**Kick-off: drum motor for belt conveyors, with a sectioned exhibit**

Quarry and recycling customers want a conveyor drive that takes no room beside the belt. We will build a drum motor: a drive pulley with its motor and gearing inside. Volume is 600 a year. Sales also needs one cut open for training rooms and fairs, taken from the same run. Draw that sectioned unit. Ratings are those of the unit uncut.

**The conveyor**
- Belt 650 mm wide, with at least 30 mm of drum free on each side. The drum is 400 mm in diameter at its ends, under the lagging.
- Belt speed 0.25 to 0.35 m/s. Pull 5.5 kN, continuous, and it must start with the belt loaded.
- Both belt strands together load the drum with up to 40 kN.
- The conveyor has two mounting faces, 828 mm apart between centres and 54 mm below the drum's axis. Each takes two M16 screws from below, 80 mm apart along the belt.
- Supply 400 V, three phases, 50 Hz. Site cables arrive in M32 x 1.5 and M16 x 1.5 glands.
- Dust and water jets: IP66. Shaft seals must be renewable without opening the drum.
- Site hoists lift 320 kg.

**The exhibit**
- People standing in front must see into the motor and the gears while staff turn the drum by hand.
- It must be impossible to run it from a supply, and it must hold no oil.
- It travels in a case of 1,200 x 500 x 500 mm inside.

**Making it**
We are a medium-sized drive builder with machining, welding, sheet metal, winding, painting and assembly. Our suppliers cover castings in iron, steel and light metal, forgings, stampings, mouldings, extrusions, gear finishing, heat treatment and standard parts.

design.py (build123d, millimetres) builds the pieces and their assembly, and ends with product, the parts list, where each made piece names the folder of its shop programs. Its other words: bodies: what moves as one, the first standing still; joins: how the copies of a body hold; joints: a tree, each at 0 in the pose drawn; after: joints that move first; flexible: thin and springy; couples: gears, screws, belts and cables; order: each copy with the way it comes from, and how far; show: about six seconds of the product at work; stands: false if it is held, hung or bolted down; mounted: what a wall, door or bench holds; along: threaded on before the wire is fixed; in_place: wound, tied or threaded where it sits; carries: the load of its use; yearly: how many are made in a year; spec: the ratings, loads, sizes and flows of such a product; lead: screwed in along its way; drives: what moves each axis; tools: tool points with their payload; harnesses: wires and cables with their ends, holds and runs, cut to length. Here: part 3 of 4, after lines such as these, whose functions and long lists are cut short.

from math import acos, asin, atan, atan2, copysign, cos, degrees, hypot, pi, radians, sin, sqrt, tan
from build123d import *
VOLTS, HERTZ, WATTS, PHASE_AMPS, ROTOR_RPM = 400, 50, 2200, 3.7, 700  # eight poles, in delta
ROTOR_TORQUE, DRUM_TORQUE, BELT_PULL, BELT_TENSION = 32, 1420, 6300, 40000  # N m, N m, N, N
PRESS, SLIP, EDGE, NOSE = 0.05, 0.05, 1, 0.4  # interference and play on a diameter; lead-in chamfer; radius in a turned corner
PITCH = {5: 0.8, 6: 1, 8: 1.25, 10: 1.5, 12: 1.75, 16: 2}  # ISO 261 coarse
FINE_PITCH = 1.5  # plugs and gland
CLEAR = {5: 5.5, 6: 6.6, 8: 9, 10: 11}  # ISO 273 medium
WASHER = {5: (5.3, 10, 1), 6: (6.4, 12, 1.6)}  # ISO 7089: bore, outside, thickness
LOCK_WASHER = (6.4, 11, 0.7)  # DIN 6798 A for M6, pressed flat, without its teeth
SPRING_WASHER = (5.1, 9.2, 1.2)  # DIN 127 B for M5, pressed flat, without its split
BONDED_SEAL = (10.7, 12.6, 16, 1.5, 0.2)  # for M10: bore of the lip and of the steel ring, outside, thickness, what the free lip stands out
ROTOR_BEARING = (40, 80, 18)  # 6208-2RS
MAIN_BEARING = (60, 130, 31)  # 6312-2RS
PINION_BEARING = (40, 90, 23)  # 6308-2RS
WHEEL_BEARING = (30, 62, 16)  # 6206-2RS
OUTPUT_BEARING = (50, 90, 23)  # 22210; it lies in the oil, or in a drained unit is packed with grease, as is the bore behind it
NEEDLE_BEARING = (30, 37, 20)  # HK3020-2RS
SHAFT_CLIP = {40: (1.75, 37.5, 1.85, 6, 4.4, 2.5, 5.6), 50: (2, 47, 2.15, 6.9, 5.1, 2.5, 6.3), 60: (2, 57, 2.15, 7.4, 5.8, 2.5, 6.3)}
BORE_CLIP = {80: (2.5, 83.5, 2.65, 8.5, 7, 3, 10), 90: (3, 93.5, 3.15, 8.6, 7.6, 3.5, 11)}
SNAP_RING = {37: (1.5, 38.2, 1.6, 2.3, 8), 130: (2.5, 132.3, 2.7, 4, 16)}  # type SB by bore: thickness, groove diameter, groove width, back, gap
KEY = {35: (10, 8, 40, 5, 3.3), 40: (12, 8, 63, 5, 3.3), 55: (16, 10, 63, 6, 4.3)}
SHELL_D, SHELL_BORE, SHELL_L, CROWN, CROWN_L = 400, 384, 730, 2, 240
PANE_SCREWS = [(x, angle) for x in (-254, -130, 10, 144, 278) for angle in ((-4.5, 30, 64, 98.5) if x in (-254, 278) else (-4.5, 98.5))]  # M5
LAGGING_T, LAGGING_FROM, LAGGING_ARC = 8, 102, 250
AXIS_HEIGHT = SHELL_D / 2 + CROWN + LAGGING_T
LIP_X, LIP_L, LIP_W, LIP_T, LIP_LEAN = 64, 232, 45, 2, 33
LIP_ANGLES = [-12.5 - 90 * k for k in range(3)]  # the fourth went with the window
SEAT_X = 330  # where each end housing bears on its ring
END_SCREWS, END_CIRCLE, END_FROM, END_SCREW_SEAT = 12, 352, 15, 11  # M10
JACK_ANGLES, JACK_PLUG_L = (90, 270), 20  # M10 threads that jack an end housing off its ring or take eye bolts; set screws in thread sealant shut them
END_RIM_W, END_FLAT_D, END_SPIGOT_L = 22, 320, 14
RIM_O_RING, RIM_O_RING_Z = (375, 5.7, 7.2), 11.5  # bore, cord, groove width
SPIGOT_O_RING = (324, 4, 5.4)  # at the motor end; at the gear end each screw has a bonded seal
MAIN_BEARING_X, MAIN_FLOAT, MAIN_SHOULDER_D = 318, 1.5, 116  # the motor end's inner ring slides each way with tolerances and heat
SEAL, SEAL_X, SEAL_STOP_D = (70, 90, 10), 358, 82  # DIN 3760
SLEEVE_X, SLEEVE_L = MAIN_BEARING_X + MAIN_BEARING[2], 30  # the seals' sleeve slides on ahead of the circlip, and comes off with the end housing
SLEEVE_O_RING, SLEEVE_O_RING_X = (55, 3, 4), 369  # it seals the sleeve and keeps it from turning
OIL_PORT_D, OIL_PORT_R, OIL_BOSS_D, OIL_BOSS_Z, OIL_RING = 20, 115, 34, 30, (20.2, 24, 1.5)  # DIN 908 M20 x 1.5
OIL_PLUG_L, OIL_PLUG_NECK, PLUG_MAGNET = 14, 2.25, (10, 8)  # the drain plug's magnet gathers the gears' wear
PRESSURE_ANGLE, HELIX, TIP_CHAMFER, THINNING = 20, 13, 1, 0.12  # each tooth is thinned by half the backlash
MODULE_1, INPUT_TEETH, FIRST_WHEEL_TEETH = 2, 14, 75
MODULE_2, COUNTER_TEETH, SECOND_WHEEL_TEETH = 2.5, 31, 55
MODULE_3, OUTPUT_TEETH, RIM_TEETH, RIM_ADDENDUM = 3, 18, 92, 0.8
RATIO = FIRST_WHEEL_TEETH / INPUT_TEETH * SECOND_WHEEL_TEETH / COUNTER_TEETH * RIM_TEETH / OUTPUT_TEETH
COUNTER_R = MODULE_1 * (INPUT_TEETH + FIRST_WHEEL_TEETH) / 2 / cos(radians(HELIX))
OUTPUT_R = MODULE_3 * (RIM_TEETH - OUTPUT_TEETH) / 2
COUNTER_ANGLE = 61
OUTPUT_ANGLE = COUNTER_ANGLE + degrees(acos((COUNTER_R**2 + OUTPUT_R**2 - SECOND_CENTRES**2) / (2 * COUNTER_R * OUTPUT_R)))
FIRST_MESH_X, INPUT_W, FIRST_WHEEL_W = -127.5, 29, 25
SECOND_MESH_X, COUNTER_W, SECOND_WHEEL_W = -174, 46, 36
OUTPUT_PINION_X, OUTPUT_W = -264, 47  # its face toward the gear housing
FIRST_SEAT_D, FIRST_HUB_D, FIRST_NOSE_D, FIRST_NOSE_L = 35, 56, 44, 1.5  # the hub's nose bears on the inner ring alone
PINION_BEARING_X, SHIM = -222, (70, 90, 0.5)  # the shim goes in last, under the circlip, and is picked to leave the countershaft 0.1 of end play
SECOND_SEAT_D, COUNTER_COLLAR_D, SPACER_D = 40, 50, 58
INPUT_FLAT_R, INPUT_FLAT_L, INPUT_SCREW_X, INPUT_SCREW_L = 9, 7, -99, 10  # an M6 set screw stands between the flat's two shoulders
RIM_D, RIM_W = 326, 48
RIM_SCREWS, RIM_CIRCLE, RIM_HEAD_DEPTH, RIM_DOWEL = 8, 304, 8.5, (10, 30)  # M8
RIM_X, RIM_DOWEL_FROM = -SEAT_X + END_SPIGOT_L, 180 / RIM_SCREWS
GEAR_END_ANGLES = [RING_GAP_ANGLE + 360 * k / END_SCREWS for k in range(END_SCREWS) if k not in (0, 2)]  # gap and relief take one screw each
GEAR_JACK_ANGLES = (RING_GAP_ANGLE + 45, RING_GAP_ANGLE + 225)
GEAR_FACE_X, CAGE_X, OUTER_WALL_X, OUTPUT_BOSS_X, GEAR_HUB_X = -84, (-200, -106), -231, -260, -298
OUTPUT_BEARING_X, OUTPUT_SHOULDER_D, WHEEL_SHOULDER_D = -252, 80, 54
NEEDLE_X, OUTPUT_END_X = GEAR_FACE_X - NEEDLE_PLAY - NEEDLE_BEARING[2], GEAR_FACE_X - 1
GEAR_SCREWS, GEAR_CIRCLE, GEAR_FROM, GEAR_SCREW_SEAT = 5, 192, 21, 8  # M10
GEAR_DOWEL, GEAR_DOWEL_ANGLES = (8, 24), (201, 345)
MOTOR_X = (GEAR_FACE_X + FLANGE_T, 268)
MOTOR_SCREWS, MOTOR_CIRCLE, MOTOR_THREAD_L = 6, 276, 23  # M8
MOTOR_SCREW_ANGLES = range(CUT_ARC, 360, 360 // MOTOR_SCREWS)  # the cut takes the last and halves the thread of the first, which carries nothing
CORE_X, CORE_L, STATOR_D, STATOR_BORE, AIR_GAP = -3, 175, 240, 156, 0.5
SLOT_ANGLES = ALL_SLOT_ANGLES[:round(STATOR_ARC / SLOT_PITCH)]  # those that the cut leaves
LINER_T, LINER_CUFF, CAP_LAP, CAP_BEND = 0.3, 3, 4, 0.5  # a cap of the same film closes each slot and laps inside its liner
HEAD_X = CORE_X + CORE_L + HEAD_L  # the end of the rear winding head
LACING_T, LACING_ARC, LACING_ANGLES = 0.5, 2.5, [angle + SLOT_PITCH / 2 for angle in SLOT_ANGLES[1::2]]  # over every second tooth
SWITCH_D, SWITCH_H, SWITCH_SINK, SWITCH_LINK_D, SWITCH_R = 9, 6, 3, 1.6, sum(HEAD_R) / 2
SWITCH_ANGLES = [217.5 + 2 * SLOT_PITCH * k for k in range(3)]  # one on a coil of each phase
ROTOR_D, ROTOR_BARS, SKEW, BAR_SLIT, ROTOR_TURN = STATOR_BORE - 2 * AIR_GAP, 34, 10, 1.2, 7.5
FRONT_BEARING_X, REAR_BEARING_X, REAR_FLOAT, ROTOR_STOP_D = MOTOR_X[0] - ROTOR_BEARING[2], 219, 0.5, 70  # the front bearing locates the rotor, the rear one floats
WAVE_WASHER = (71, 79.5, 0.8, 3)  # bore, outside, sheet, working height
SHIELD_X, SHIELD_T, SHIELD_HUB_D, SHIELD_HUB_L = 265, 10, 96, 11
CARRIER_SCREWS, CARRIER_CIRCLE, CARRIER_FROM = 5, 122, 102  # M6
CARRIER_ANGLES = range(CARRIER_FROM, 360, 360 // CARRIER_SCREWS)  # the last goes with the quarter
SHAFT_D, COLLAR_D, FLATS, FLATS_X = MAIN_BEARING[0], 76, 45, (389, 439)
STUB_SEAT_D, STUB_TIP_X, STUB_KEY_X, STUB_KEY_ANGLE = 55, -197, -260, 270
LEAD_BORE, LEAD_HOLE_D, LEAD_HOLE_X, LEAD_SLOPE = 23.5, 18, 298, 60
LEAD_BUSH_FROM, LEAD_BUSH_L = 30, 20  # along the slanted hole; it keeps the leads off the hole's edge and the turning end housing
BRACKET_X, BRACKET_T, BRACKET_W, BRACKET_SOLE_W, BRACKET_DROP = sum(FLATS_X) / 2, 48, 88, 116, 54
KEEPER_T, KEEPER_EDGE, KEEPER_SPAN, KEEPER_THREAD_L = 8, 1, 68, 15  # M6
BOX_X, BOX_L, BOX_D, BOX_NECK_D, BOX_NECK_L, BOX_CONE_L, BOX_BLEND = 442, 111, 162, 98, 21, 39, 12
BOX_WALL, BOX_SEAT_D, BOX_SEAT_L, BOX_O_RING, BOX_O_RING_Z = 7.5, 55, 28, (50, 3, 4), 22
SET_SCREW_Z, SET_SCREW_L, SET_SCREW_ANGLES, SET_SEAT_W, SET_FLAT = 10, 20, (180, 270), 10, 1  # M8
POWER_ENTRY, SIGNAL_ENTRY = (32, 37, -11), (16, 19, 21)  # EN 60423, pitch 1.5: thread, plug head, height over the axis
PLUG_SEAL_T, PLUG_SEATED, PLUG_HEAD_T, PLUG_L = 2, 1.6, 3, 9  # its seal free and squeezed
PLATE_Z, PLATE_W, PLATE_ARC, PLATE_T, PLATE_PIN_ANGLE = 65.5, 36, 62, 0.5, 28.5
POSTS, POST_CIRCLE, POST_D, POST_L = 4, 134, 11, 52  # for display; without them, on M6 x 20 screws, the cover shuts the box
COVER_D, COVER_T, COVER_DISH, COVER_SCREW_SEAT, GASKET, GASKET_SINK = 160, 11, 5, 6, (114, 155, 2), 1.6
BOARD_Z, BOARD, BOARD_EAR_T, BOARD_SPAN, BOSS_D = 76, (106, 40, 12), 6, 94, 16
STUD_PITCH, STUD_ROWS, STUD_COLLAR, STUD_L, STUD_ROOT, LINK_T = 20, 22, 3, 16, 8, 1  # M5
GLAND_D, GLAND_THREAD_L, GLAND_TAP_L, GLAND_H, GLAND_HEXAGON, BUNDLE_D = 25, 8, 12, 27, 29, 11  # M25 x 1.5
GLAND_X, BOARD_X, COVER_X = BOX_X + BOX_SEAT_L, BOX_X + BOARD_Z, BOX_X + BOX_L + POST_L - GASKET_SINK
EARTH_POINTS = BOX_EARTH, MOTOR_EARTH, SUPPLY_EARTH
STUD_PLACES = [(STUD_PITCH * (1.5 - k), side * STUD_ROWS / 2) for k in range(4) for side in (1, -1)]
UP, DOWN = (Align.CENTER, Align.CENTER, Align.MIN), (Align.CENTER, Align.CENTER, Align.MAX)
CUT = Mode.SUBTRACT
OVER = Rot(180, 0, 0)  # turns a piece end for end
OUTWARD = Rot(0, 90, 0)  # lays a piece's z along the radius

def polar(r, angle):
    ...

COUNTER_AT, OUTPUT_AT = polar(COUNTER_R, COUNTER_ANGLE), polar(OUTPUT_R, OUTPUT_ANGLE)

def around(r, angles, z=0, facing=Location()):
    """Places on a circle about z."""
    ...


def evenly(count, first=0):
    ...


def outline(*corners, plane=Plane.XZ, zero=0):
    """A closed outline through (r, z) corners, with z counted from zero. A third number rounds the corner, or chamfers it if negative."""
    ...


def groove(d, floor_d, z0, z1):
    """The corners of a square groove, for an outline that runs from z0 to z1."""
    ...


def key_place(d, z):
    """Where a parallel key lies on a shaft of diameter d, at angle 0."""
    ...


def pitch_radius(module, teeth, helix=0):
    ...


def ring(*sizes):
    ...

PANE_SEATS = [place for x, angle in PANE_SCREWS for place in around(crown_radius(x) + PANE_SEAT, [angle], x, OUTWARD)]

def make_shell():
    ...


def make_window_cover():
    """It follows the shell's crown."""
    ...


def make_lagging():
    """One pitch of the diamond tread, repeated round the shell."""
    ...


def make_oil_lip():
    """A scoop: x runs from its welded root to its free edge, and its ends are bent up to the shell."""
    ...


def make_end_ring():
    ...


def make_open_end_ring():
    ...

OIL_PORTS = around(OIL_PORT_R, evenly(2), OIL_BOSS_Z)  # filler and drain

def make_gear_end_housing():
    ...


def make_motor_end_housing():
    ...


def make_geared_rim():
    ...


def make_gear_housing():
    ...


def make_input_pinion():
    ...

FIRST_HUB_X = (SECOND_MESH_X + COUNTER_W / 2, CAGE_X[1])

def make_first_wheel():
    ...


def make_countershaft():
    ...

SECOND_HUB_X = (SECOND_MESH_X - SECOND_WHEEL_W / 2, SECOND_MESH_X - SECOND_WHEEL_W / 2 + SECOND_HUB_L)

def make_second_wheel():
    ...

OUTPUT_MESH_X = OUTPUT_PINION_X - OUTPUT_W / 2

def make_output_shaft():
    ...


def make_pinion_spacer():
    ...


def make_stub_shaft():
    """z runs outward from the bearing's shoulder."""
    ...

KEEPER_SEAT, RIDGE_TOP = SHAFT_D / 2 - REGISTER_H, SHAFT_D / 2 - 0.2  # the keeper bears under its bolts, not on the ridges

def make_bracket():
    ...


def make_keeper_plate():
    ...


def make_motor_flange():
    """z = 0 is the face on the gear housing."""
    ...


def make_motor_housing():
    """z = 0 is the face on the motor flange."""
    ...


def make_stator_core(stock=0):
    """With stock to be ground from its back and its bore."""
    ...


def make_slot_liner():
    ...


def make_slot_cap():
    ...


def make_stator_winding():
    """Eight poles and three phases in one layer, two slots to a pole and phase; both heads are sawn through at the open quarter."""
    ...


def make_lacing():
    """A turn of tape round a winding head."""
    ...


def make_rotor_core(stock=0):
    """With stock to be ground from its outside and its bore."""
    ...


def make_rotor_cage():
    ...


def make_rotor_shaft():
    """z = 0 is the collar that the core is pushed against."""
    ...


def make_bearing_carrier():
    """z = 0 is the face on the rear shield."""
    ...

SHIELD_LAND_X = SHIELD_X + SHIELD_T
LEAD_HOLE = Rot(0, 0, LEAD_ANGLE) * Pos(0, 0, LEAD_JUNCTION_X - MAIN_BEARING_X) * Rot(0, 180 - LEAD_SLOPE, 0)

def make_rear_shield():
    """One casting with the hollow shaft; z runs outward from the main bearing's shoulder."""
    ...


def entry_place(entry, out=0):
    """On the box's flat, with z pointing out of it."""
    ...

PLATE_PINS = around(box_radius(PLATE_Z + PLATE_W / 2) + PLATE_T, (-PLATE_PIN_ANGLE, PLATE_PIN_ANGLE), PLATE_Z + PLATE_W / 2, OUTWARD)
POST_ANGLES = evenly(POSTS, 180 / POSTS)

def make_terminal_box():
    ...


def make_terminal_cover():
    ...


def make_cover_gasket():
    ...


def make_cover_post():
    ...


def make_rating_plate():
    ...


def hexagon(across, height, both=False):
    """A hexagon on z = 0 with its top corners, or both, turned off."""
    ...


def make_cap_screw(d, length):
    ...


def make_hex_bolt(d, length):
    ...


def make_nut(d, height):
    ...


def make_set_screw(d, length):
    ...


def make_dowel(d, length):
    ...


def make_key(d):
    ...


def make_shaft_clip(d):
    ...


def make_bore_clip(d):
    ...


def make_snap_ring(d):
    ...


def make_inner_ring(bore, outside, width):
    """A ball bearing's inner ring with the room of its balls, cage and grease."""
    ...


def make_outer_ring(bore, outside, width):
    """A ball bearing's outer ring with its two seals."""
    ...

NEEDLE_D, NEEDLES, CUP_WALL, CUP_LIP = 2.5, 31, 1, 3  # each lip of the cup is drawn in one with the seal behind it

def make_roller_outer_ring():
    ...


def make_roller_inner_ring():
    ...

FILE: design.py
def make_needle_cup():
    bore, outside, width = NEEDLE_BEARING
    lip_d = bore + 0.4 * NEEDLE_D
    with BuildPart() as cup:
        revolve(outline((outside / 2, 0, 0.8), (outside / 2, width, 0.8), (lip_d / 2, width), *groove(lip_d, outside - 2 * CUP_WALL, width - CUP_LIP, CUP_LIP), (lip_d / 2, 0)), Axis.Z)
    return cup.part


def make_needles():
    bore, _, width = NEEDLE_BEARING
    middle, room = (bore + NEEDLE_D) / 2, width - 2 * CUP_LIP
    with BuildPart() as needles:
        with Locations((0, 0, width / 2)):
            Cylinder(middle + 0.25 * NEEDLE_D, room - 0.2)
            Cylinder(middle - 0.2 * NEEDLE_D, room, mode=CUT)
            with PolarLocations(middle, NEEDLES):
                Cylinder(NEEDLE_D / 2 - 0.01, room - 0.4 * NEEDLE_D - 0.6)
    return needles.part


def make_wave_washer():
    bore, outside, sheet, height = WAVE_WASHER
    wave = (height - sheet) / 2
    edges = [Edge.make_spline([(*polar(d / 2, a), wave + wave * cos(radians(3 * a))) for a in evenly(36)], periodic=True) for d in (bore, outside)]
    with BuildPart() as washer:
        extrude(Face.make_surface_from_curves(*edges), sheet, dir=(0, 0, 1))
    return washer.part


def make_shaft_seal():
    r, h, w = SEAL[0] / 2, (SEAL[1] - SEAL[0]) / 2, SEAL[2]
    case = [(0.93, 0), (1, 0.1), (1, 0.9), (0.93, 1), (0.76, 1), (0.72, 0.95), (0.72, 0.28)]
    lip = [(0.3, 0.28), (0.25, 0.42), (0.3, 0.56), (0.3, 0.76), (0.36, 0.8), (0.36, 0.88), (0.3, 0.95), (0.23, 0.95), (0, 0.72), (0.205, 0.28), (0.22, 0)]
    with BuildPart() as seal:
        with BuildSketch(Plane.XZ):
            with BuildLine():
                Polyline(*[(r + a * h, b * w) for a, b in case], *[(r + a * w, b * w) for a, b in lip], close=True)
            make_face()
            with Locations((r + 0.34 * w, 0.66 * w)):
                Circle(0.07 * w)  # garter spring
        revolve(axis=Axis.Z)
    return seal.part


def make_o_ring(size):
    bore, cord, _ = size
    with BuildPart() as piece:
        Torus((bore + cord) / 2, cord / 2)
    return piece.part


def make_bonded_lip():
    bore, web, _, thick, lip = BONDED_SEAL
    crest = (2 * bore + web) / 6
    with BuildPart() as piece:
        revolve(outline((bore / 2, thick / 2), (crest, -lip), (web / 2, 0), (web / 2, thick), (crest, thick + lip)), Axis.Z)
    return piece.part


def make_oil_plug():
    r = OIL_PORT_D / 2
    with BuildPart() as plug:
        revolve(outline((0, -OIL_PLUG_L), (r, -OIL_PLUG_L, -1.05), (r, -OIL_PLUG_NECK), (r - 1.2, -OIL_PLUG_NECK), (r - 1.2, 0), (12.5, 0), (12.5, 4, -0.5), (0, 4)), Axis.Z)
        with BuildSketch(Plane.XY.offset(4)):
            RegularPolygon(5, 6, major_radius=False)
        extrude(amount=-7.5, mode=CUT)
    return plug.part


def make_drain_plug():
    body = make_oil_plug()
    with BuildPart() as plug:
        add(body)
        with Locations((0, 0, -OIL_PLUG_L)):
            Cylinder(PLUG_MAGNET[0] / 2, PLUG_MAGNET[1], align=DOWN)
    return plug.part


def make_blanking_plug(entry):
    d, head, _ = entry
    with BuildPart() as plug:
        revolve(outline((0, -2), (d / 2 - 2.5, -2), (d / 2 - 2.5, -PLUG_L), (d / 2, -PLUG_L, -0.7), (d / 2, 0), (head / 2, 0), (head / 2, PLUG_HEAD_T, -0.6), (0, PLUG_HEAD_T)), Axis.Z)
        with Locations((0, 0, PLUG_HEAD_T)):
            Box(1.5, 0.6 * head, 2, align=DOWN, mode=CUT)
    return plug.part


def make_grooved_pin():
    with BuildPart() as pin:
        revolve(outline((0, -5), (1, -5, -0.3), (1, 0), (1.75, 0), (1.75, 1.2, 1.1), (0, 1.2)), Axis.Z)
    return pin.part


GLAND_SEAL = (21.2, 6.5, 19)  # outside, from, to; it has a hole for each lead, and an O-ring seals the gland's thread


def make_gland_body():
    """The gland with its dome nut tightened."""
    flats, r, mouth = hexagon(GLAND_HEXAGON, GLAND_SEAL[1]), GLAND_D / 2, 9
    with BuildPart() as gland:
        revolve(outline((0, -GLAND_THREAD_L), (r, -GLAND_THREAD_L, -0.7), (r, 8), (0.48 * GLAND_HEXAGON, 8), (0.48 * GLAND_HEXAGON, GLAND_H, 4), (0, GLAND_H)), Axis.Z)
        with Locations((0, 0, 0), (0, 0, 8)):
            add(flats)
        revolve(outline((0, -GLAND_THREAD_L), (mouth, -GLAND_THREAD_L), *groove(2 * mouth, *GLAND_SEAL), (mouth, GLAND_H), (0, GLAND_H)), Axis.Z, mode=CUT)
    return gland.part


def make_terminal_board():
    with BuildPart() as board:
        with BuildSketch():
            SlotOverall(BOARD[0], BOSS_D)
        extrude(amount=BOARD_EAR_T)
        with BuildSketch():
            RectangleRounded(4 * STUD_PITCH, BOARD[1], 3)
        extrude(amount=BOARD[2])
        with GridLocations(STUD_PITCH, 0, 3, 1):  # creepage ribs
            Box(2, BOARD[1], BOARD[2] + 2 * STUD_COLLAR, align=UP)
        with PolarLocations(BOARD_SPAN / 2, 2):
            Hole(CLEAR[5] / 2)
        with Locations(*[(*place, BOARD[2]) for place in STUD_PLACES]):
            Cylinder(5 / 2, STUD_ROOT, align=DOWN, mode=CUT)
    return board.part


def make_terminal_stud():
    with BuildPart() as stud:
        revolve(outline((0, -STUD_ROOT), (2.5, -STUD_ROOT), *groove(5, 10, 0, STUD_COLLAR), (2.5, STUD_L, -0.5), (0, STUD_L)), Axis.Z)
    return stud.part


def make_terminal_link():
    with BuildPart() as link:
        with BuildSketch():
            SlotCenterToCenter(STUD_ROWS, 10, 90)
            with GridLocations(0, STUD_ROWS, 1, 2):
                Circle(WASHER[5][0] / 2, mode=CUT)
        extrude(amount=LINK_T)
    return link.part


def make_thermal_switch():
    """Three switches, wired in series by their maker, as they lie on the winding head."""
    with BuildPart() as switch:
        with Locations(*around(SWITCH_R, SWITCH_ANGLES)):
            Cylinder(SWITCH_D / 2 - SLIP, SWITCH_H, align=UP)
        with BuildSketch(Plane.XZ.rotated((0, 0, SWITCH_ANGLES[0]))):
            with Locations((SWITCH_R, SWITCH_H - 0.8 * SWITCH_LINK_D)):
                Circle(SWITCH_LINK_D / 2)
        revolve(axis=Axis.Z, revolution_arc=SWITCH_ANGLES[-1] - SWITCH_ANGLES[0])
    return switch.part


# ================================================================ places
AXIS = Location(Plane((0, 0, AXIS_HEIGHT), x_dir=(0, 0, 1), z_dir=(1, 0, 0)))
LEFT, RIGHT, ABOVE, BELOW = [-1, 0, 0], [1, 0, 0], [0, 0, 1], [0, 0, -1]


def at(x, angle=0, r=0):
    """A place in the product, with its z along the drum's axis."""
    return AXIS * Rot(0, 0, angle) * Pos(r, 0, x)


def circle(x, angles, r=0):
    return [at(x, angle, r) for angle in angles]


def gear_end(x, angles=(0,), r=0):
    """Places at the gear end, with z pointing outward."""
    return [AXIS * OVER * place for place in around(r, angles, x)]


def ends(x):
    """The same place at the gear end and at the motor end, with z pointing outward."""
    return [*gear_end(x), at(x)]


def point(x, angle=0, r=0):
    return [round(c, 3) for c in at(x, angle, r).position]


def toward(angle, length=1):
    up, front = polar(length, angle)
    return [0, round(-front, 4), round(up, 4)]


def heading(start, end):
    return degrees(atan2(end[1] - start[1], end[0] - start[0]))


def meshed(turn, teeth, other_teeth, direction):
    """The turn of a gear that lies in this direction from the one it meshes with."""
    return direction + 180 + (180 + (direction - turn) * teeth) / other_teeth


OUTPUT_TURN = OUTPUT_ANGLE + (END_FROM - OUTPUT_ANGLE) * RIM_TEETH / OUTPUT_TEETH
COUNTER_TURN = meshed(OUTPUT_TURN, SECOND_WHEEL_TEETH, COUNTER_TEETH, heading(OUTPUT_AT, COUNTER_AT))
INPUT_TURN = meshed(COUNTER_TURN, FIRST_WHEEL_TEETH, INPUT_TEETH, COUNTER_ANGLE + 180)


def on_counter(x):
    return AXIS * Pos(*COUNTER_AT, x) * Rot(0, 0, COUNTER_TURN)


def on_output(x):
    return AXIS * Pos(*OUTPUT_AT, x) * Rot(0, 0, OUTPUT_TURN)


def in_lead_hole(out):
    """On the axis of the hollow shaft's slanted hole, this far from the drum's."""
    return at(MAIN_BEARING_X) * LEAD_HOLE * Pos(0, 0, out)


def on_brackets(z=0, across=(0,)):
    return [Pos(side * BRACKET_X, y, AXIS_HEIGHT + z) for side in (-1, 1) for y in across]


def on_studs(z):
    """Over each stud's collar and its link; the last two studs, of the thermal switch, have no link."""
    return [at(BOARD_X + BOARD[2] + STUD_COLLAR + z + (LINK_T if k < 6 else 0)) * Pos(*place) for k, place in enumerate(STUD_PLACES)]


def copies(name, count, first=1):
    return [f"{name}-{first + k}" for k in range(count)]


def threaded(d, pitch, length, place=Location()):
    """An outside thread that runs down from a place."""
    return {"male": True, "d": d, "pitch": pitch, **{end: [round(c, 3) for c in (place * Pos(0, 0, z)).position] for end, z in (("from", 0), ("to", -length))}}


def rings(name, number=1):
    return [f"{name} inner-{number}", f"{name} outer-{number}"]


if __name__ == "__main__":
    oil_lip, liner, cap, lacing = make_oil_lip(), make_slot_liner(), make_slot_cap(), make_lacing()
    bracket, keeper, post, jack_plug = make_bracket(), make_keeper_plate(), make_cover_post(), make_set_screw(10, JACK_PLUG_L)
    end_screw, rim_screw, gear_screw, carrier_screw = make_cap_screw(10, 25), make_cap_screw(8, 55), make_cap_screw(10, 30), make_cap_screw(6, 20)
    cover_screw, board_screw, motor_bolt, keeper_bolt = make_cap_screw(6, 70), make_cap_screw(5, 16), make_hex_bolt(8, 25), make_hex_bolt(6, 25)
    set_screw, terminal_stud, link, plate_pin = make_set_screw(8, SET_SCREW_L), make_terminal_stud(), make_terminal_link(), make_grooved_pin()
    nut, washer, rim_dowel, gear_dowel = make_nut(5, 4.7), {d: ring(*WASHER[d]) for d in WASHER}, make_dowel(*RIM_DOWEL), make_dowel(*GEAR_DOWEL)
    snap_ring, sleeve_o_ring, bonded_ring, bonded_lip = make_snap_ring(MAIN_BEARING[1]), make_o_ring(SLEEVE_O_RING), ring(*BONDED_SEAL[1:4]), make_bonded_lip()
    gear_seats, motor_seats = gear_end(SEAT_X + END_SCREW_SEAT, GEAR_END_ANGLES, END_CIRCLE / 2), circle(SEAT_X + END_SCREW_SEAT, evenly(END_SCREWS, END_FROM), END_CIRCLE / 2)
    jack_mouths = gear_end(SEAT_X + JACK_PLUG_L, GEAR_JACK_ANGLES, END_CIRCLE / 2) + circle(SEAT_X + JACK_PLUG_L, JACK_ANGLES, END_CIRCLE / 2)
    main_inner, main_outer = make_inner_ring(*MAIN_BEARING), make_outer_ring(*MAIN_BEARING)
    rotor_inner, rotor_outer = make_inner_ring(*ROTOR_BEARING), make_outer_ring(*ROTOR_BEARING)
    shaft_clip, bore_clip = {d: make_shaft_clip(d) for d in SHAFT_CLIP}, {d: make_bore_clip(d) for d in BORE_CLIP}
    seal, sleeve, rim_o_ring, spigot_o_ring = make_shaft_seal(), ring(SHAFT_D, SEAL[0], SLEEVE_L, EDGE), make_o_ring(RIM_O_RING), make_o_ring(SPIGOT_O_RING)
    keeper_holes, keeper_top = (-KEEPER_SPAN / 2, KEEPER_SPAN / 2), SHAFT_D / 2 + KEEPER_T
    assembly = Compound(children=[
        at(0) * make_shell(),  # Shell-1
        at(0, LAGGING_FROM) * make_lagging(),  # Lagging-1
        at(0) * make_window_cover(),  # Window cover-1
        *[at(0) * place * make_cap_screw(5, 10) for place in PANE_SEATS],  # Window screw
        *[place * Rot(0, 0, 90 + LIP_LEAN) * oil_lip for place in circle(LIP_X, LIP_ANGLES, SHELL_BORE / 2)],  # Oil lip
        at(-SEAT_X) * OVER * make_open_end_ring(),  # Open end ring-1
        at(SEAT_X) * make_end_ring(),  # End ring-1
        at(-SEAT_X) * OVER * make_gear_end_housing(),  # Gear end housing-1
        at(SEAT_X) * make_motor_end_housing(),  # Motor end housing-1
        *[place * bonded_ring for place in gear_seats],  # Bonded seal ring
        *[place * bonded_lip for place in gear_seats],  # Bonded seal lip
        *[place * end_screw for place in [seat * Pos(0, 0, BONDED_SEAL[3]) for seat in gear_seats] + motor_seats],  # End screw
        *[place * jack_plug for place in jack_mouths],  # Blanking screw
        *[place * rim_o_ring for place in ends(SEAT_X + RIM_O_RING_Z)],  # Rim O-ring
        at(SEAT_X - END_SPIGOT_L / 2) * spigot_o_ring,  # Spigot O-ring-1
        *[place * main_inner for place in ends(MAIN_BEARING_X)],  # Main bearing inner
        *[place * main_outer for place in ends(MAIN_BEARING_X)],  # Main bearing outer
        *[place * OVER * snap_ring for place in ends(MAIN_BEARING_X)],  # Snap ring
        *[place * sleeve_o_ring for place in ends(SLEEVE_O_RING_X)],  # Sleeve O-ring
        at(-SLEEVE_X) * OVER * sleeve,  # Seal sleeve-1
        at(SLEEVE_X + MAIN_FLOAT) * sleeve,  # Seal sleeve-2
        at(-SLEEVE_X - SLEEVE_L) * OVER * shaft_clip[60],  # Shaft circlip 60-1
        at(SLEEVE_X + SLEEVE_L + MAIN_FLOAT) * shaft_clip[60],  # Shaft circlip 60-2
        *[place * facing * seal for facing in (OVER, Location()) for place in ends(SEAL_X + SEAL[2])],  # Shaft seal
        *[place * ring(*OIL_RING) for place in circle(SEAT_X + OIL_BOSS_Z, evenly(2), OIL_PORT_R)],  # Oil plug ring
        at(SEAT_X + OIL_RING[2]) * OIL_PORTS[0] * make_oil_plug(),  # Oil plug-1
        at(SEAT_X + OIL_RING[2]) * OIL_PORTS[1] * make_drain_plug(),  # Drain plug-1
        at(RIM_X, END_FROM) * make_geared_rim(),  # Geared rim-1
        *[place * rim_screw for place in circle(RIM_X + RIM_W - RIM_HEAD_DEPTH, evenly(RIM_SCREWS, END_FROM), RIM_CIRCLE / 2)],  # Rim screw
        *[place * rim_dowel for place in circle(RIM_X - RIM_DOWEL[1] / 2, evenly(2, END_FROM + RIM_DOWEL_FROM), RIM_CIRCLE / 2)],  # Rim dowel

        at(GEAR_FACE_X) * make_gear_housing(),  # Gear housing-1
        at(-MAIN_BEARING_X) * OVER * make_stub_shaft(),  # Stub shaft-1
        at(0, STUB_KEY_ANGLE) * key_place(STUB_SEAT_D, STUB_KEY_X) * make_key(STUB_SEAT_D),  # Stub key-1
        on_output(OUTPUT_MESH_X) * make_output_shaft(),  # Output shaft-1
        on_output(OUTPUT_PINION_X) * make_pinion_spacer(),  # Pinion spacer-1
        on_output(OUTPUT_BEARING_X) * make_roller_inner_ring(),  # Output bearing inner-1
        on_output(OUTPUT_BEARING_X) * make_roller_outer_ring(),  # Output bearing outer-1
        on_output(OUTPUT_BEARING_X + OUTPUT_BEARING[2]) * shaft_clip[50],  # Shaft circlip 50-1
        on_output(SECOND_MESH_X) * make_second_wheel(),  # Second wheel-1
        on_output(0) * key_place(SECOND_SEAT_D, sum(SECOND_HUB_X) / 2) * make_key(SECOND_SEAT_D),  # Second wheel key-1
        on_output(SECOND_HUB_X[1]) * shaft_clip[40],  # Shaft circlip 40-1
        on_output(NEEDLE_X) * make_needles(),  # Needle bearing inner-1
        on_output(NEEDLE_X) * make_needle_cup(),  # Needle bearing outer-1
        on_output(NEEDLE_X) * OVER * make_snap_ring(NEEDLE_BEARING[1]),  # Needle snap ring-1
        on_counter(SECOND_MESH_X) * make_countershaft(),  # Countershaft-1
        on_counter(PINION_BEARING_X) * make_inner_ring(*PINION_BEARING),  # Pinion bearing inner-1
        on_counter(PINION_BEARING_X) * make_outer_ring(*PINION_BEARING),  # Pinion bearing outer-1
        on_counter(PINION_BEARING_X - SHIM[2]) * ring(*SHIM),  # Shim-1
        on_counter(PINION_BEARING_X - SHIM[2]) * OVER * bore_clip[90],  # Bore circlip 90-1
        on_output(OUTPUT_BEARING_X) * OVER * bore_clip[90],  # Bore circlip 90-2
        on_counter(FIRST_MESH_X) * make_first_wheel(),  # First wheel-1
        on_counter(0) * key_place(FIRST_SEAT_D, sum(FIRST_HUB_X) / 2) * make_key(FIRST_SEAT_D),  # First wheel key-1
        on_counter(CAGE_X[1]) * make_inner_ring(*WHEEL_BEARING),  # Wheel bearing inner-1
        on_counter(CAGE_X[1]) * make_outer_ring(*WHEEL_BEARING),  # Wheel bearing outer-1

        at(CORE_X, INPUT_TURN) * make_rotor_shaft(),  # Rotor shaft-1
        at(CORE_X, ROTOR_TURN) * make_rotor_core(),  # Rotor core-1
        at(CORE_X, ROTOR_TURN) * make_rotor_cage(),  # Rotor cage-1
        at(FIRST_MESH_X, INPUT_TURN) * make_input_pinion(),  # Input pinion-1
        at(INPUT_SCREW_X, INPUT_TURN, INPUT_FLAT_R + INPUT_SCREW_L) * OUTWARD * make_set_screw(6, INPUT_SCREW_L),  # Pinion screw-1
        *[at(x) * rotor_inner for x in (FRONT_BEARING_X, REAR_BEARING_X)],  # Rotor bearing inner
        *[at(x) * rotor_outer for x in (FRONT_BEARING_X, REAR_BEARING_X)],  # Rotor bearing outer

        *[at(x) * OVER * bore_clip[80] for x in (FRONT_BEARING_X, REAR_BEARING_X - REAR_FLOAT)],  # Bore circlip 80
        at(FRONT_BEARING_X) * OVER * shaft_clip[40],  # Shaft circlip 40-2
        at(REAR_BEARING_X + ROTOR_BEARING[2]) * shaft_clip[40],  # Shaft circlip 40-3
        at(REAR_BEARING_X + ROTOR_BEARING[2]) * make_wave_washer(),  # Wave washer-1
        at(GEAR_FACE_X) * make_motor_flange(),  # Motor flange-1
        *[place * gear_screw for place in circle(GEAR_FACE_X + GEAR_SCREW_SEAT, evenly(GEAR_SCREWS, GEAR_FROM), GEAR_CIRCLE / 2)],  # Gearbox screw
        *[place * gear_dowel for place in circle(GEAR_FACE_X - GEAR_DOWEL[1] / 2, GEAR_DOWEL_ANGLES, GEAR_CIRCLE / 2)],  # Gearbox dowel
        at(MOTOR_X[0]) * make_motor_housing(),  # Motor housing-1
        *[place * OVER * motor_bolt for place in circle(GEAR_FACE_X, MOTOR_SCREW_ANGLES, MOTOR_CIRCLE / 2)],  # Motor screw
        at(CORE_X) * make_stator_core(),  # Stator core-1
        at(CORE_X) * make_stator_winding(),  # Stator winding-1
        *[place * liner for place in circle(CORE_X - LINER_CUFF, SLOT_ANGLES)],  # Slot liner
        *[place * cap for place in circle(CORE_X - LINER_CUFF, SLOT_ANGLES)],  # Slot cap
        *[at(x, angle) * facing * lacing for x, facing in ((CORE_X, OVER), (CORE_X + CORE_L, Location())) for angle in LACING_ANGLES],  # Lacing
        at(HEAD_X - SWITCH_SINK) * make_thermal_switch(),  # Thermal switch-1
        at(MAIN_BEARING_X) * make_rear_shield(),  # Rear shield-1
        at(SHIELD_X) * make_bearing_carrier(),  # Bearing carrier-1
        in_lead_hole(LEAD_BUSH_FROM) * ring(BUNDLE_D, LEAD_HOLE_D, LEAD_BUSH_L, EDGE),  # Lead bush-1
        *[place * motor_bolt for place in circle(SHIELD_LAND_X, MOTOR_SCREW_ANGLES, MOTOR_CIRCLE / 2)],  # Shield bolt
        *[place * carrier_screw for place in circle(SHIELD_LAND_X, CARRIER_ANGLES, CARRIER_CIRCLE / 2)],  # Carrier screw

        at(BOX_X) * make_terminal_box(),  # Terminal box-1
        at(BOX_X + BOX_O_RING_Z) * make_o_ring(BOX_O_RING),  # Box O-ring-1
        *[place * OUTWARD * set_screw for place in circle(BOX_X + SET_SCREW_Z, SET_SCREW_ANGLES, BOX_SEAT_D / 2 - SET_FLAT + SET_SCREW_L)],  # Set screw
        at(BOX_X) * entry_place(POWER_ENTRY) * ring(*POWER_ENTRY[:2], PLUG_SEAL_T),  # Power entry seal-1
        at(BOX_X) * entry_place(POWER_ENTRY, PLUG_SEATED) * make_blanking_plug(POWER_ENTRY),  # Power entry plug-1
        at(BOX_X) * entry_place(SIGNAL_ENTRY) * ring(*SIGNAL_ENTRY[:2], PLUG_SEAL_T),  # Signal entry seal-1
        at(BOX_X) * entry_place(SIGNAL_ENTRY, PLUG_SEATED) * make_blanking_plug(SIGNAL_ENTRY),  # Signal entry plug-1
        at(BOX_X + PLATE_Z) * make_rating_plate(),  # Rating plate-1
        *[at(BOX_X) * place * plate_pin for place in PLATE_PINS],  # Plate pin
        at(GLAND_X) * make_gland_body(),  # Gland body-1
        at(GLAND_X + GLAND_SEAL[1]) * ring(BUNDLE_D, GLAND_SEAL[0], GLAND_SEAL[2] - GLAND_SEAL[1]),  # Gland seal-1
        at(BOARD_X) * make_terminal_board(),  # Terminal board-1
        *[place * board_screw for place in circle(BOARD_X + BOARD_EAR_T, evenly(2), BOARD_SPAN / 2)],  # Board screw
        *[at(BOARD_X + BOARD[2]) * Pos(*place) * terminal_stud for place in STUD_PLACES],  # Terminal stud
        *[at(BOARD_X + BOARD[2] + STUD_COLLAR) * Pos(height, 0) * link for height, _ in STUD_PLACES[:6:2]],  # Terminal link
        *[place * washer[5] for place in on_studs(0)],  # Terminal washer
        *[place * ring(*SPRING_WASHER) for place in on_studs(WASHER[5][2])],  # Terminal lock washer
        *[place * nut for place in on_studs(WASHER[5][2] + SPRING_WASHER[2])],  # Terminal nut
        *[at(*place) * ring(*LOCK_WASHER) for place in EARTH_POINTS],  # Earth washer
        *[at(*place) * Pos(0, 0, LOCK_WASHER[2]) * make_cap_screw(6, 12) for place in EARTH_POINTS],  # Earth screw
        *[place * post for place in circle(BOX_X + BOX_L, POST_ANGLES, POST_CIRCLE / 2)],  # Cover post
        at(COVER_X + GASKET_SINK - GASKET[2]) * make_cover_gasket(),  # Cover gasket-1
        at(COVER_X) * make_terminal_cover(),  # Terminal cover-1
        *[place * cover_screw for place in circle(COVER_X + COVER_SCREW_SEAT, POST_ANGLES, POST_CIRCLE / 2)],  # Cover screw

        *[place * bracket for place in on_brackets()],  # Bracket
        *[place * keeper for place in on_brackets(KEEPER_SEAT)],  # Keeper plate
        *[place * washer[6] for place in on_brackets(keeper_top, keeper_holes)],  # Keeper washer
        *[place * keeper_bolt for place in on_brackets(keeper_top + WASHER[6][2], keeper_holes)],  # Keeper bolt
    ])

# ================================================================ product
YELLOW, BLACK, PRIMER, MOTOR_GREY = "#e8c800 paint", "#15171a paint", "#8fa0b5 paint", "#6f7b88 paint"
LINERS, CAPS, LACINGS = copies("Slot liner", len(SLOT_ANGLES)), copies("Slot cap", len(SLOT_ANGLES)), copies("Lacing", 2 * len(LACING_ANGLES))
INPUT_LEAD = -2 * pi * pitch_radius(MODULE_1, INPUT_TEETH, HELIX) / tan(radians(HELIX))
BALL_BEARINGS = (("Main", 6312, MAIN_BEARING, "85.2 kN, C3", (820, 900)), ("Rotor", 6208, ROTOR_BEARING, "32.5 kN, C3", (178, 192)),
                 ("Pinion", 6308, PINION_BEARING, "42.3 kN", (305, 330)), ("Wheel", 6206, WHEEL_BEARING, "20.3 kN", (96, 104)))  # with the grams of the inner and the outer part
OUTPUT_ROLLERS = "spherical roller bearing 22210, 50 x 90 x 23, 104 kN, packed with lithium EP 2 grease"
NEEDLE_ROLLERS = "needle roller bearing with drawn cup and cage, sealed, 30 x 37 x 20, 16 kN, greased for life"
SCREW_SEAL, GEAR_END_SCREWS = "bonded seal M10, 10.7 x 16 x 1.5, nitrile, 400 bar", len(GEAR_END_ANGLES)
GLAND, TERMINALS = "cable gland M25x1.5, nickel-plated brass, oil-tight, for 9 to 17", "motor terminal board 690 V 25 A, 8 studs M5"
STUD_NETS = {"U1": "L1", "W2": "L1", "V1": "L2", "U2": "L2", "W1": "L3", "V2": "L3", "T1": "T1", "T2": "T2"}  # in the order of the studs; the links make delta
STUDS = dict(zip(STUD_NETS, STUD_PLACES))
LEAD_WAY = list(Plane(in_lead_hole(0)).z_dir)


def beside_stud(name, x, across=STUD_ROWS / 2):
    height, side = STUDS[name]
    return [x, -copysign(across, side), AXIS_HEIGHT + height]


product = {
    "name": "Conveyor drum motor 400 x 730, sectioned",
    "yearly": 600,  # uncut; the exhibit is taken from this run
    "pieces": {
        "Shell": {"folder": "shell", "material": "structural steel S355", "finish": "#25282d paint", "inside": PRIMER},
        "Oil lip": {"folder": "oil_lip", "material": "steel DC01", "finish": PRIMER},
        "End ring": {"folder": "end_ring", "material": "structural steel S355", "finish": PRIMER},
        "Open end ring": {"folder": "open_end_ring", "material": "structural steel S355", "finish": PRIMER},
        "Gear end housing": {"folder": "gear_end_housing", "material": "cast iron", "finish": YELLOW, "inside": "cast iron"},
        "Motor end housing": {"folder": "motor_end_housing", "material": "cast iron", "finish": YELLOW, "inside": "cast iron"},
        "Geared rim": {"folder": "geared_rim", "material": "alloy steel 42CrMo4", "finish": "steel"},
        "Gear housing": {"folder": "gear_housing", "material": "ductile iron", "finish": "cast iron"},
        "Stub shaft": {"folder": "stub_shaft", "material": "steel C45", "finish": "steel"},
        "Output shaft": {"folder": "output_shaft", "material": "case-hardening steel 16MnCr5", "finish": "steel"},
        "Pinion spacer": {"folder": "pinion_spacer", "material": "steel C45", "finish": "steel"},
        "Second wheel": {"folder": "second_wheel", "material": "case-hardening steel 16MnCr5", "finish": "steel"},
        "Countershaft": {"folder": "countershaft", "material": "case-hardening steel 16MnCr5", "finish": "steel"},
        "First wheel": {"folder": "first_wheel", "material": "case-hardening steel 16MnCr5", "finish": "steel"},
        "Input pinion": {"folder": "input_pinion", "material": "case-hardening steel 16MnCr5", "finish": "steel"},
        "Rotor shaft": {"folder": "rotor_shaft", "material": "steel C45", "finish": "steel"},
        "Rotor core": {"folder": "rotor_core", "material": "electrical steel M400-50A", "finish": "steel"},
        "Rotor cage": {"folder": "rotor_cage", "material": "aluminium A380", "finish": "aluminium"},  # the alloy's resistance starts the loaded belt with 37 N m; pure aluminium would give half of that
        "Motor flange": {"folder": "motor_flange", "material": "cast iron", "finish": "cast iron"},
        "Motor housing": {"folder": "motor_housing", "material": "cast iron", "finish": MOTOR_GREY},
        "Stator core": {"folder": "stator_core", "material": "electrical steel M400-50A", "finish": "steel"},
        "Stator winding": {"folder": "stator_winding", "material": "copper winding", "finish": "copper"},
        "Slot liner": {"folder": "slot_liner", "material": "polyester film", "finish": "#e6dcc3 plastic"},
        "Slot cap": {"folder": "slot_cap", "material": "polyester film", "finish": "#e6dcc3 plastic"},
        "Rear shield": {"folder": "rear_shield", "material": "ductile iron GJS-600", "finish": MOTOR_GREY},
        "Bearing carrier": {"folder": "bearing_carrier", "material": "cast iron", "finish": MOTOR_GREY},
        "Terminal box": {"folder": "terminal_box", "material": "cast iron", "finish": YELLOW},
        "Terminal cover": {"folder": "terminal_cover", "material": "cast iron", "finish": YELLOW},
        "Cover gasket": {"folder": "cover_gasket", "material": "rubber NBR", "finish": "black rubber"},
        "Cover post": {"folder": "cover_post", "material": "stainless steel 304", "finish": "stainless steel"},
        "Rating plate": {"folder": "rating_plate", "material": "stainless steel 304", "finish": "stainless steel"},
        "Bracket": {"folder": "bracket", "material": "alloy steel 42CrMo4", "finish": BLACK},
        "Keeper plate": {"folder": "keeper_plate", "material": "alloy steel 42CrMo4", "finish": BLACK},
        "Window cover": {"folder": "window_cover", "material": "polycarbonate", "finish": "clear plastic"},

        "Lagging": {"bought": "diamond pulley lagging sheet, SBR 60 Shore A with bonding layer, 8 thick, cut 730 x 890", "material": "rubber", "finish": "black rubber", "grams": 5600},
        **{f"{name} bearing {part}": {"bought": "deep groove ball bearing {} sealed, {} x {} x {}, {}, greased for life".format(number, *sizes, rating), "material": "steel", "finish": "steel", "grams": grams}
           for name, number, sizes, rating, masses in BALL_BEARINGS for part, grams in zip(("inner", "outer"), masses)},
        "Output bearing inner": {"bought": OUTPUT_ROLLERS, "material": "steel", "finish": "steel", "grams": 378},
        "Output bearing outer": {"bought": OUTPUT_ROLLERS, "material": "steel", "finish": "steel", "grams": 252},
        "Needle bearing inner": {"bought": NEEDLE_ROLLERS, "material": "steel", "finish": "steel", "grams": 18},
        "Needle bearing outer": {"bought": NEEDLE_ROLLERS, "material": "steel", "finish": "steel", "grams": 21},
        **{f"{name} circlip {d}": {"bought": f"{name.lower()} circlip {standard} {d} x {sizes[d][0]}, groove {sizes[d][1]} x {sizes[d][2]}",
                                   "material": "spring steel", "finish": "blackened spring steel", "grams": grams, "flexible": True}
           for name, standard, sizes, masses in (("Shaft", "DIN 471", SHAFT_CLIP, (6, 10, 13)), ("Bore", "DIN 472", BORE_CLIP, (24, 33))) for d, grams in zip(sizes, masses)},
        **{name: {"bought": "parallel key DIN6885 A {} x {} x {}, steel C45".format(*KEY[d]), "material": "steel", "finish": "steel", "grams": grams}
           for name, d, grams in (("First wheel key", FIRST_SEAT_D, 24), ("Second wheel key", SECOND_SEAT_D, 45), ("Stub key", STUB_SEAT_D, 75))},
        **{name: {"bought": "bore snap ring SB {} x {}, groove {} x {}".format(d, *SNAP_RING[d]), "material": "spring steel", "finish": "blackened spring steel", "grams": grams, "flexible": True}
           for name, d, grams in (("Snap ring", MAIN_BEARING[1], 30), ("Needle snap ring", NEEDLE_BEARING[1], 3))},
        "Wave washer": {"bought": "wave spring washer 71 x 79.5 x 0.8 for bearing 6208, free height 5, 300 N", "material": "spring steel", "finish": "blackened spring steel", "grams": 6, "flexible": True},
        "Shim": {"bought": "shim ring 70 x 90 x 0.5, steel, DIN 988", "material": "steel", "finish": "steel", "grams": 10},
        "Seal sleeve": {"bought": "hardened inner ring IR 60 x 70 x 30, plunge ground", "material": "steel", "finish": "steel", "grams": 235},
        "Shaft seal": {"bought": "rotary shaft seal 70 x 90 x 10, type A, nbr", "material": "rubber", "finish": "black rubber", "grams": 55},
        "Rim O-ring": {"bought": "ORING 375x5.7"},
        "Spigot O-ring": {"bought": "ORING 324x4"},
        "Sleeve O-ring": {"bought": "ORING 55x3"},
        "Box O-ring": {"bought": "ORING 50x3"},
        **{name: {"bought": "screw plug DIN908 M20x1.5, steel, hexagon socket 10" + kind, "material": "steel", "finish": "zinc steel", "grams": grams,
                  "threads": [threaded(OIL_PORT_D, FINE_PITCH, OIL_PLUG_L - OIL_PLUG_NECK, Pos(0, 0, -OIL_PLUG_NECK))]}
           for name, kind, grams in (("Oil plug", "", 42), ("Drain plug", ", magnetic", 47))},
        "Oil plug ring": {"bought": "flat sealing ring DIN 7603 20 x 24 x 1.5, copper, for M20", "material": "copper", "finish": "copper", "grams": 2},
        "Rim dowel": {"bought": "hardened dowel pin 10 m6 x 30, steel, ISO 8734", "material": "steel", "finish": "steel", "grams": 18},
        "Gearbox dowel": {"bought": "hardened dowel pin 8 m6 x 24, steel, ISO 8734", "material": "steel", "finish": "steel", "grams": 9},
        "Plate pin": {"bought": "grooved pin 2 x 5, round head, steel, ISO 8746", "material": "steel", "finish": "steel", "grams": 0.2},
        "End screw": {"bought": "ISO4762 M10x25"},
        "Bonded seal ring": {"bought": SCREW_SEAL, "material": "zinc steel", "finish": "zinc steel", "grams": 0.89},
        "Bonded seal lip": {"bought": SCREW_SEAL, "material": "rubber", "finish": "black rubber", "grams": 0.07},
        "Blanking screw": {"bought": "ISO4026 M10x20"},
        "Window screw": {"bought": "ISO4762 M5x10"},
        "Rim screw": {"bought": "ISO4762 M8x55"},
        "Gearbox screw": {"bought": "ISO4762 M10x30"},
        "Carrier screw": {"bought": "ISO4762 M6x20"},
        "Pinion screw": {"bought": "ISO4026 M6x10"},
        "Cover screw": {"bought": "ISO4762 M6x70"},
        "Board screw": {"bought": "ISO4762 M5x16"},
        "Earth screw": {"bought": "ISO4762 M6x12"},
        "Earth washer": {"bought": "serrated lock washer DIN 6798 A 6.4 x 11 x 0.7", "material": "spring steel", "finish": "zinc steel", "grams": 0.35},
        "Shield bolt": {"bought": "ISO4017 M8x25"},
        "Keeper bolt": {"bought": "ISO4017 M6x25"},
        "Keeper washer": {"bought": "ISO7089 M6"},
        "Motor screw": {"bought": "ISO4017 M8x25"},  # an open spanner reaches each from the side, also under the first wheel
        "Set screw": {"bought": "ISO4026 M8x20"},
        "Terminal washer": {"bought": "ISO7089 M5"},
        "Terminal lock washer": {"bought": "spring lock washer DIN 127 B 5.1 x 9.2 x 1.2", "material": "spring steel", "finish": "zinc steel", "grams": 0.36},
        "Terminal nut": {"bought": "ISO4032 M5"},
        **{f"{name} entry plug": {"bought": f"blanking plug M{d}x1.5, nickel-plated brass", "material": "brass", "finish": "nickel", "grams": grams,
                                  "threads": [threaded(d, FINE_PITCH, PLUG_L)]}
           for name, d, grams in (("Power", POWER_ENTRY[0], 53), ("Signal", SIGNAL_ENTRY[0], 16))},
        **{f"{name} entry seal": {"bought": f"flat sealing ring {d} x {head} x {PLUG_SEAL_T}, NBR", "material": "rubber", "finish": "black rubber", "grams": grams}
           for name, (d, head, _), grams in (("Power", POWER_ENTRY, 0.5), ("Signal", SIGNAL_ENTRY, 0.2))},
        "Gland body": {"bought": GLAND, "material": "brass", "finish": "nickel", "grams": 85,
                       "threads": [threaded(GLAND_D, FINE_PITCH, GLAND_THREAD_L)]},
        "Gland seal": {"bought": GLAND, "material": "rubber", "finish": "black rubber", "grams": 4},
        "Lead bush": {"bought": f"cable bush {BUNDLE_D} x {LEAD_HOLE_D} x {LEAD_BUSH_L}, NBR", "material": "rubber", "finish": "black rubber", "grams": 4},
        "Terminal board": {"bought": TERMINALS, "material": "bakelite", "finish": "#3a2c22 plastic", "grams": 60},
        "Terminal stud": {"bought": TERMINALS, "material": "brass", "finish": "brass", "grams": 5,
                          "threads": [threaded(5, PITCH[5], STUD_L - STUD_COLLAR, Pos(0, 0, STUD_COLLAR) * OVER)]},
        "Terminal link": {"bought": "terminal link M5, pitch 22, brass", "material": "brass", "finish": "brass", "grams": 2},
        "Thermal switch": {"bought": "triple thermal switch 130 C, normally closed, in series, 250 V 2.5 A, insulated, with leads", "material": "plastic", "finish": "white plastic", "grams": 5},
        "Lacing": {"bought": "polyester lacing tape 4 x 0.5", "material": "fabric", "finish": "#b89a6a plastic", "grams": 0.3},
    },
    "bodies": {
        "frame": ["Gear housing-1"],
        "drum": ["Shell-1", "Window cover-1", *copies("Window screw", len(PANE_SCREWS)), "Lagging-1", "Gear end housing-1", "Motor end housing-1", "Geared rim-1", "Oil plug-1", "Drain plug-1", *copies("Oil lip", len(LIP_ANGLES)),
                 "End ring-1", "Open end ring-1", "Spigot O-ring-1", *copies("Bonded seal ring", GEAR_END_SCREWS), *copies("Bonded seal lip", GEAR_END_SCREWS),
                 *copies("End screw", GEAR_END_SCREWS + END_SCREWS), *copies("Blanking screw", 2 * len(JACK_ANGLES)), *copies("Rim screw", RIM_SCREWS), *copies("Shaft seal", 4),
                 *[copy for name in ("Rim O-ring", "Main bearing outer", "Snap ring", "Oil plug ring", "Rim dowel") for copy in copies(name, 2)]],
        "output shaft": ["Output shaft-1", "Pinion spacer-1", "Output bearing inner-1", "Shaft circlip 50-1", "Second wheel-1", "Second wheel key-1", "Shaft circlip 40-1", "Needle bearing inner-1"],
        "countershaft": ["Countershaft-1", "Pinion bearing inner-1", "First wheel-1", "First wheel key-1", "Wheel bearing inner-1"],
        "rotor": ["Rotor shaft-1", "Rotor core-1", "Rotor cage-1", "Input pinion-1", "Pinion screw-1", *copies("Rotor bearing inner", 2), *copies("Shaft circlip 40", 2, 2)],
    },
    # The screws in and on the drum are set in thread-locking compound; the two in the halved threads are only nipped up.
    # Those of the window's cover stay dry, since the compound would craze polycarbonate.
    "joins": [
        *[[copy, "Shell-1", "weld"] for copy in ("End ring-1", "Open end ring-1", *copies("Oil lip", len(LIP_ANGLES)))],  # MAG fillets, those of the rings inboard, and at the motor end oil-tight
        ["Lagging-1", "Shell-1", "glue"],
        ["Cover gasket-1", "Terminal cover-1", "glue"],
        ["Stator core-1", "Motor housing-1", "glue"],  # oil-proof retaining compound for 180 C over the whole ground seat, against the shoulder
        *[[copy, "Stator core-1", "glue"] for copy in LINERS],  # impregnating varnish
        *[[copy, "Stator winding-1", "glue"] for copy in (*LINERS, *CAPS, *LACINGS, "Thermal switch-1")],  # the same varnish
        *[[copy, "Gear housing-1", "snap"] for copy in copies("Bore circlip 90", 2)],
        *[[copy, shaft, "snap"] for copy, shaft in zip(copies("Shaft circlip 60", 2), ("Stub shaft-1", "Rear shield-1"))],
        ["Rotor cage-1", "Rotor core-1", "overmould"],
        *[[copy, seat, "press"] for seat, pressed in {  # the rotor's core and both wheels go on warm, the pinion into a warm socket; seals, bush and grooved pins have their fitted size
            "Gear housing-1": ["Stub shaft-1", "Needle bearing outer-1", *copies("Gearbox dowel", 2)],
            "Rotor shaft-1": ["Rotor core-1", "Input pinion-1", *copies("Rotor bearing inner", 2)],
            "Countershaft-1": ["Pinion bearing inner-1", "First wheel-1", "Wheel bearing inner-1"],
            "Output shaft-1": ["Output bearing inner-1", "Second wheel-1"],
            "Gear end housing-1": ["Main bearing outer-1", "Shaft seal-1", "Shaft seal-3", *copies("Rim dowel", 2)],
            "Motor end housing-1": ["Main bearing outer-2", "Shaft seal-2", "Shaft seal-4"],
            "Rear shield-1": ["Lead bush-1"],
            "Terminal box-1": copies("Plate pin", 2),
        }.items() for copy in pressed],
    ],
    "joints": [
        {"name": "drum", "type": "hinge", "on": "frame", "moves": "drum", "at": point(0), "axis": RIGHT},
        {"name": "output shaft", "type": "hinge", "on": "frame", "moves": "output shaft", "at": point(SECOND_MESH_X, OUTPUT_ANGLE, OUTPUT_R), "axis": RIGHT},
        {"name": "countershaft", "type": "hinge", "on": "frame", "moves": "countershaft", "at": point(SECOND_MESH_X, COUNTER_ANGLE, COUNTER_R), "axis": RIGHT},
        {"name": "rotor", "type": "hinge", "on": "frame", "moves": "rotor", "at": point(CORE_X + CORE_L / 2), "axis": RIGHT},
    ],
    "couples": [
        {"follows": "output shaft", "drive": "drum", "ratio": RIM_TEETH / OUTPUT_TEETH, "between": ["Output shaft-1", "Geared rim-1"]},
        {"follows": "countershaft", "drive": "output shaft", "ratio": -SECOND_WHEEL_TEETH / COUNTER_TEETH, "between": ["Countershaft-1", "Second wheel-1"]},
        {"follows": "rotor", "drive": "countershaft", "ratio": -FIRST_WHEEL_TEETH / INPUT_TEETH, "between": ["Input pinion-1", "First wheel-1"]},
    ],
    # As rated with the stator whole; once its coils are cut through, it gives no torque.
    "drives": [{"joint": "drum", "by": ["Stator winding-1", "Rotor cage-1"], "rated": DRUM_TORQUE, "peak": 2 * DRUM_TORQUE, "speed": round(6 * ROTOR_RPM / RATIO), "brake": False}],
    "tools": [{"on": "Lagging-1", "at": point(0, 270, SHELL_D / 2 + CROWN + LAGGING_T), "payload_kg": round(BELT_PULL / 9.81)}],
    "carries": [{"on": ["Shell-1"], "newtons": BELT_TENSION, "way": [0, 1, 0]}],  # both strands of the belt, which an uncut shell takes through its lagging
    "stands": False,
    "mounted": copies("Bracket", 2),
    "order": [
        {"put": ["Gear housing-1"]},
        {"group": "stub shaft", "steps": [
            {"put": ["Stub shaft-1"]},
            {"put": ["Stub key-1"], "from": toward(STUB_KEY_ANGLE), "travel": 30}]},
        {"put": ["@stub shaft"], "from": LEFT, "travel": 120},
        {"put": rings("Wheel bearing"), "from": LEFT, "travel": 230},
        {"put": ["Needle snap ring-1"], "from": LEFT, "travel": 20},
        {"put": rings("Needle bearing"), "from": RIGHT, "travel": 30},
        {"put": ["First wheel-1"], "from": toward(COUNTER_ANGLE), "travel": 200},
        {"group": "countershaft", "steps": [
            {"put": ["Countershaft-1"]},
            {"put": ["First wheel key-1"], "from": toward(COUNTER_TURN), "travel": 40},
            {"put": rings("Pinion bearing"), "from": LEFT, "travel": 30}]},
        {"put": ["@countershaft"], "from": LEFT, "travel": 230},  # a mandrel through the open flange face backs the inner ring and centres the warm wheel
        {"put": ["Shim-1"], "from": LEFT, "travel": 100},
        {"put": ["Bore circlip 90-1"], "from": LEFT, "travel": 100},
        {"put": ["Second wheel-1"], "from": toward(heading(COUNTER_AT, OUTPUT_AT)), "travel": 200},
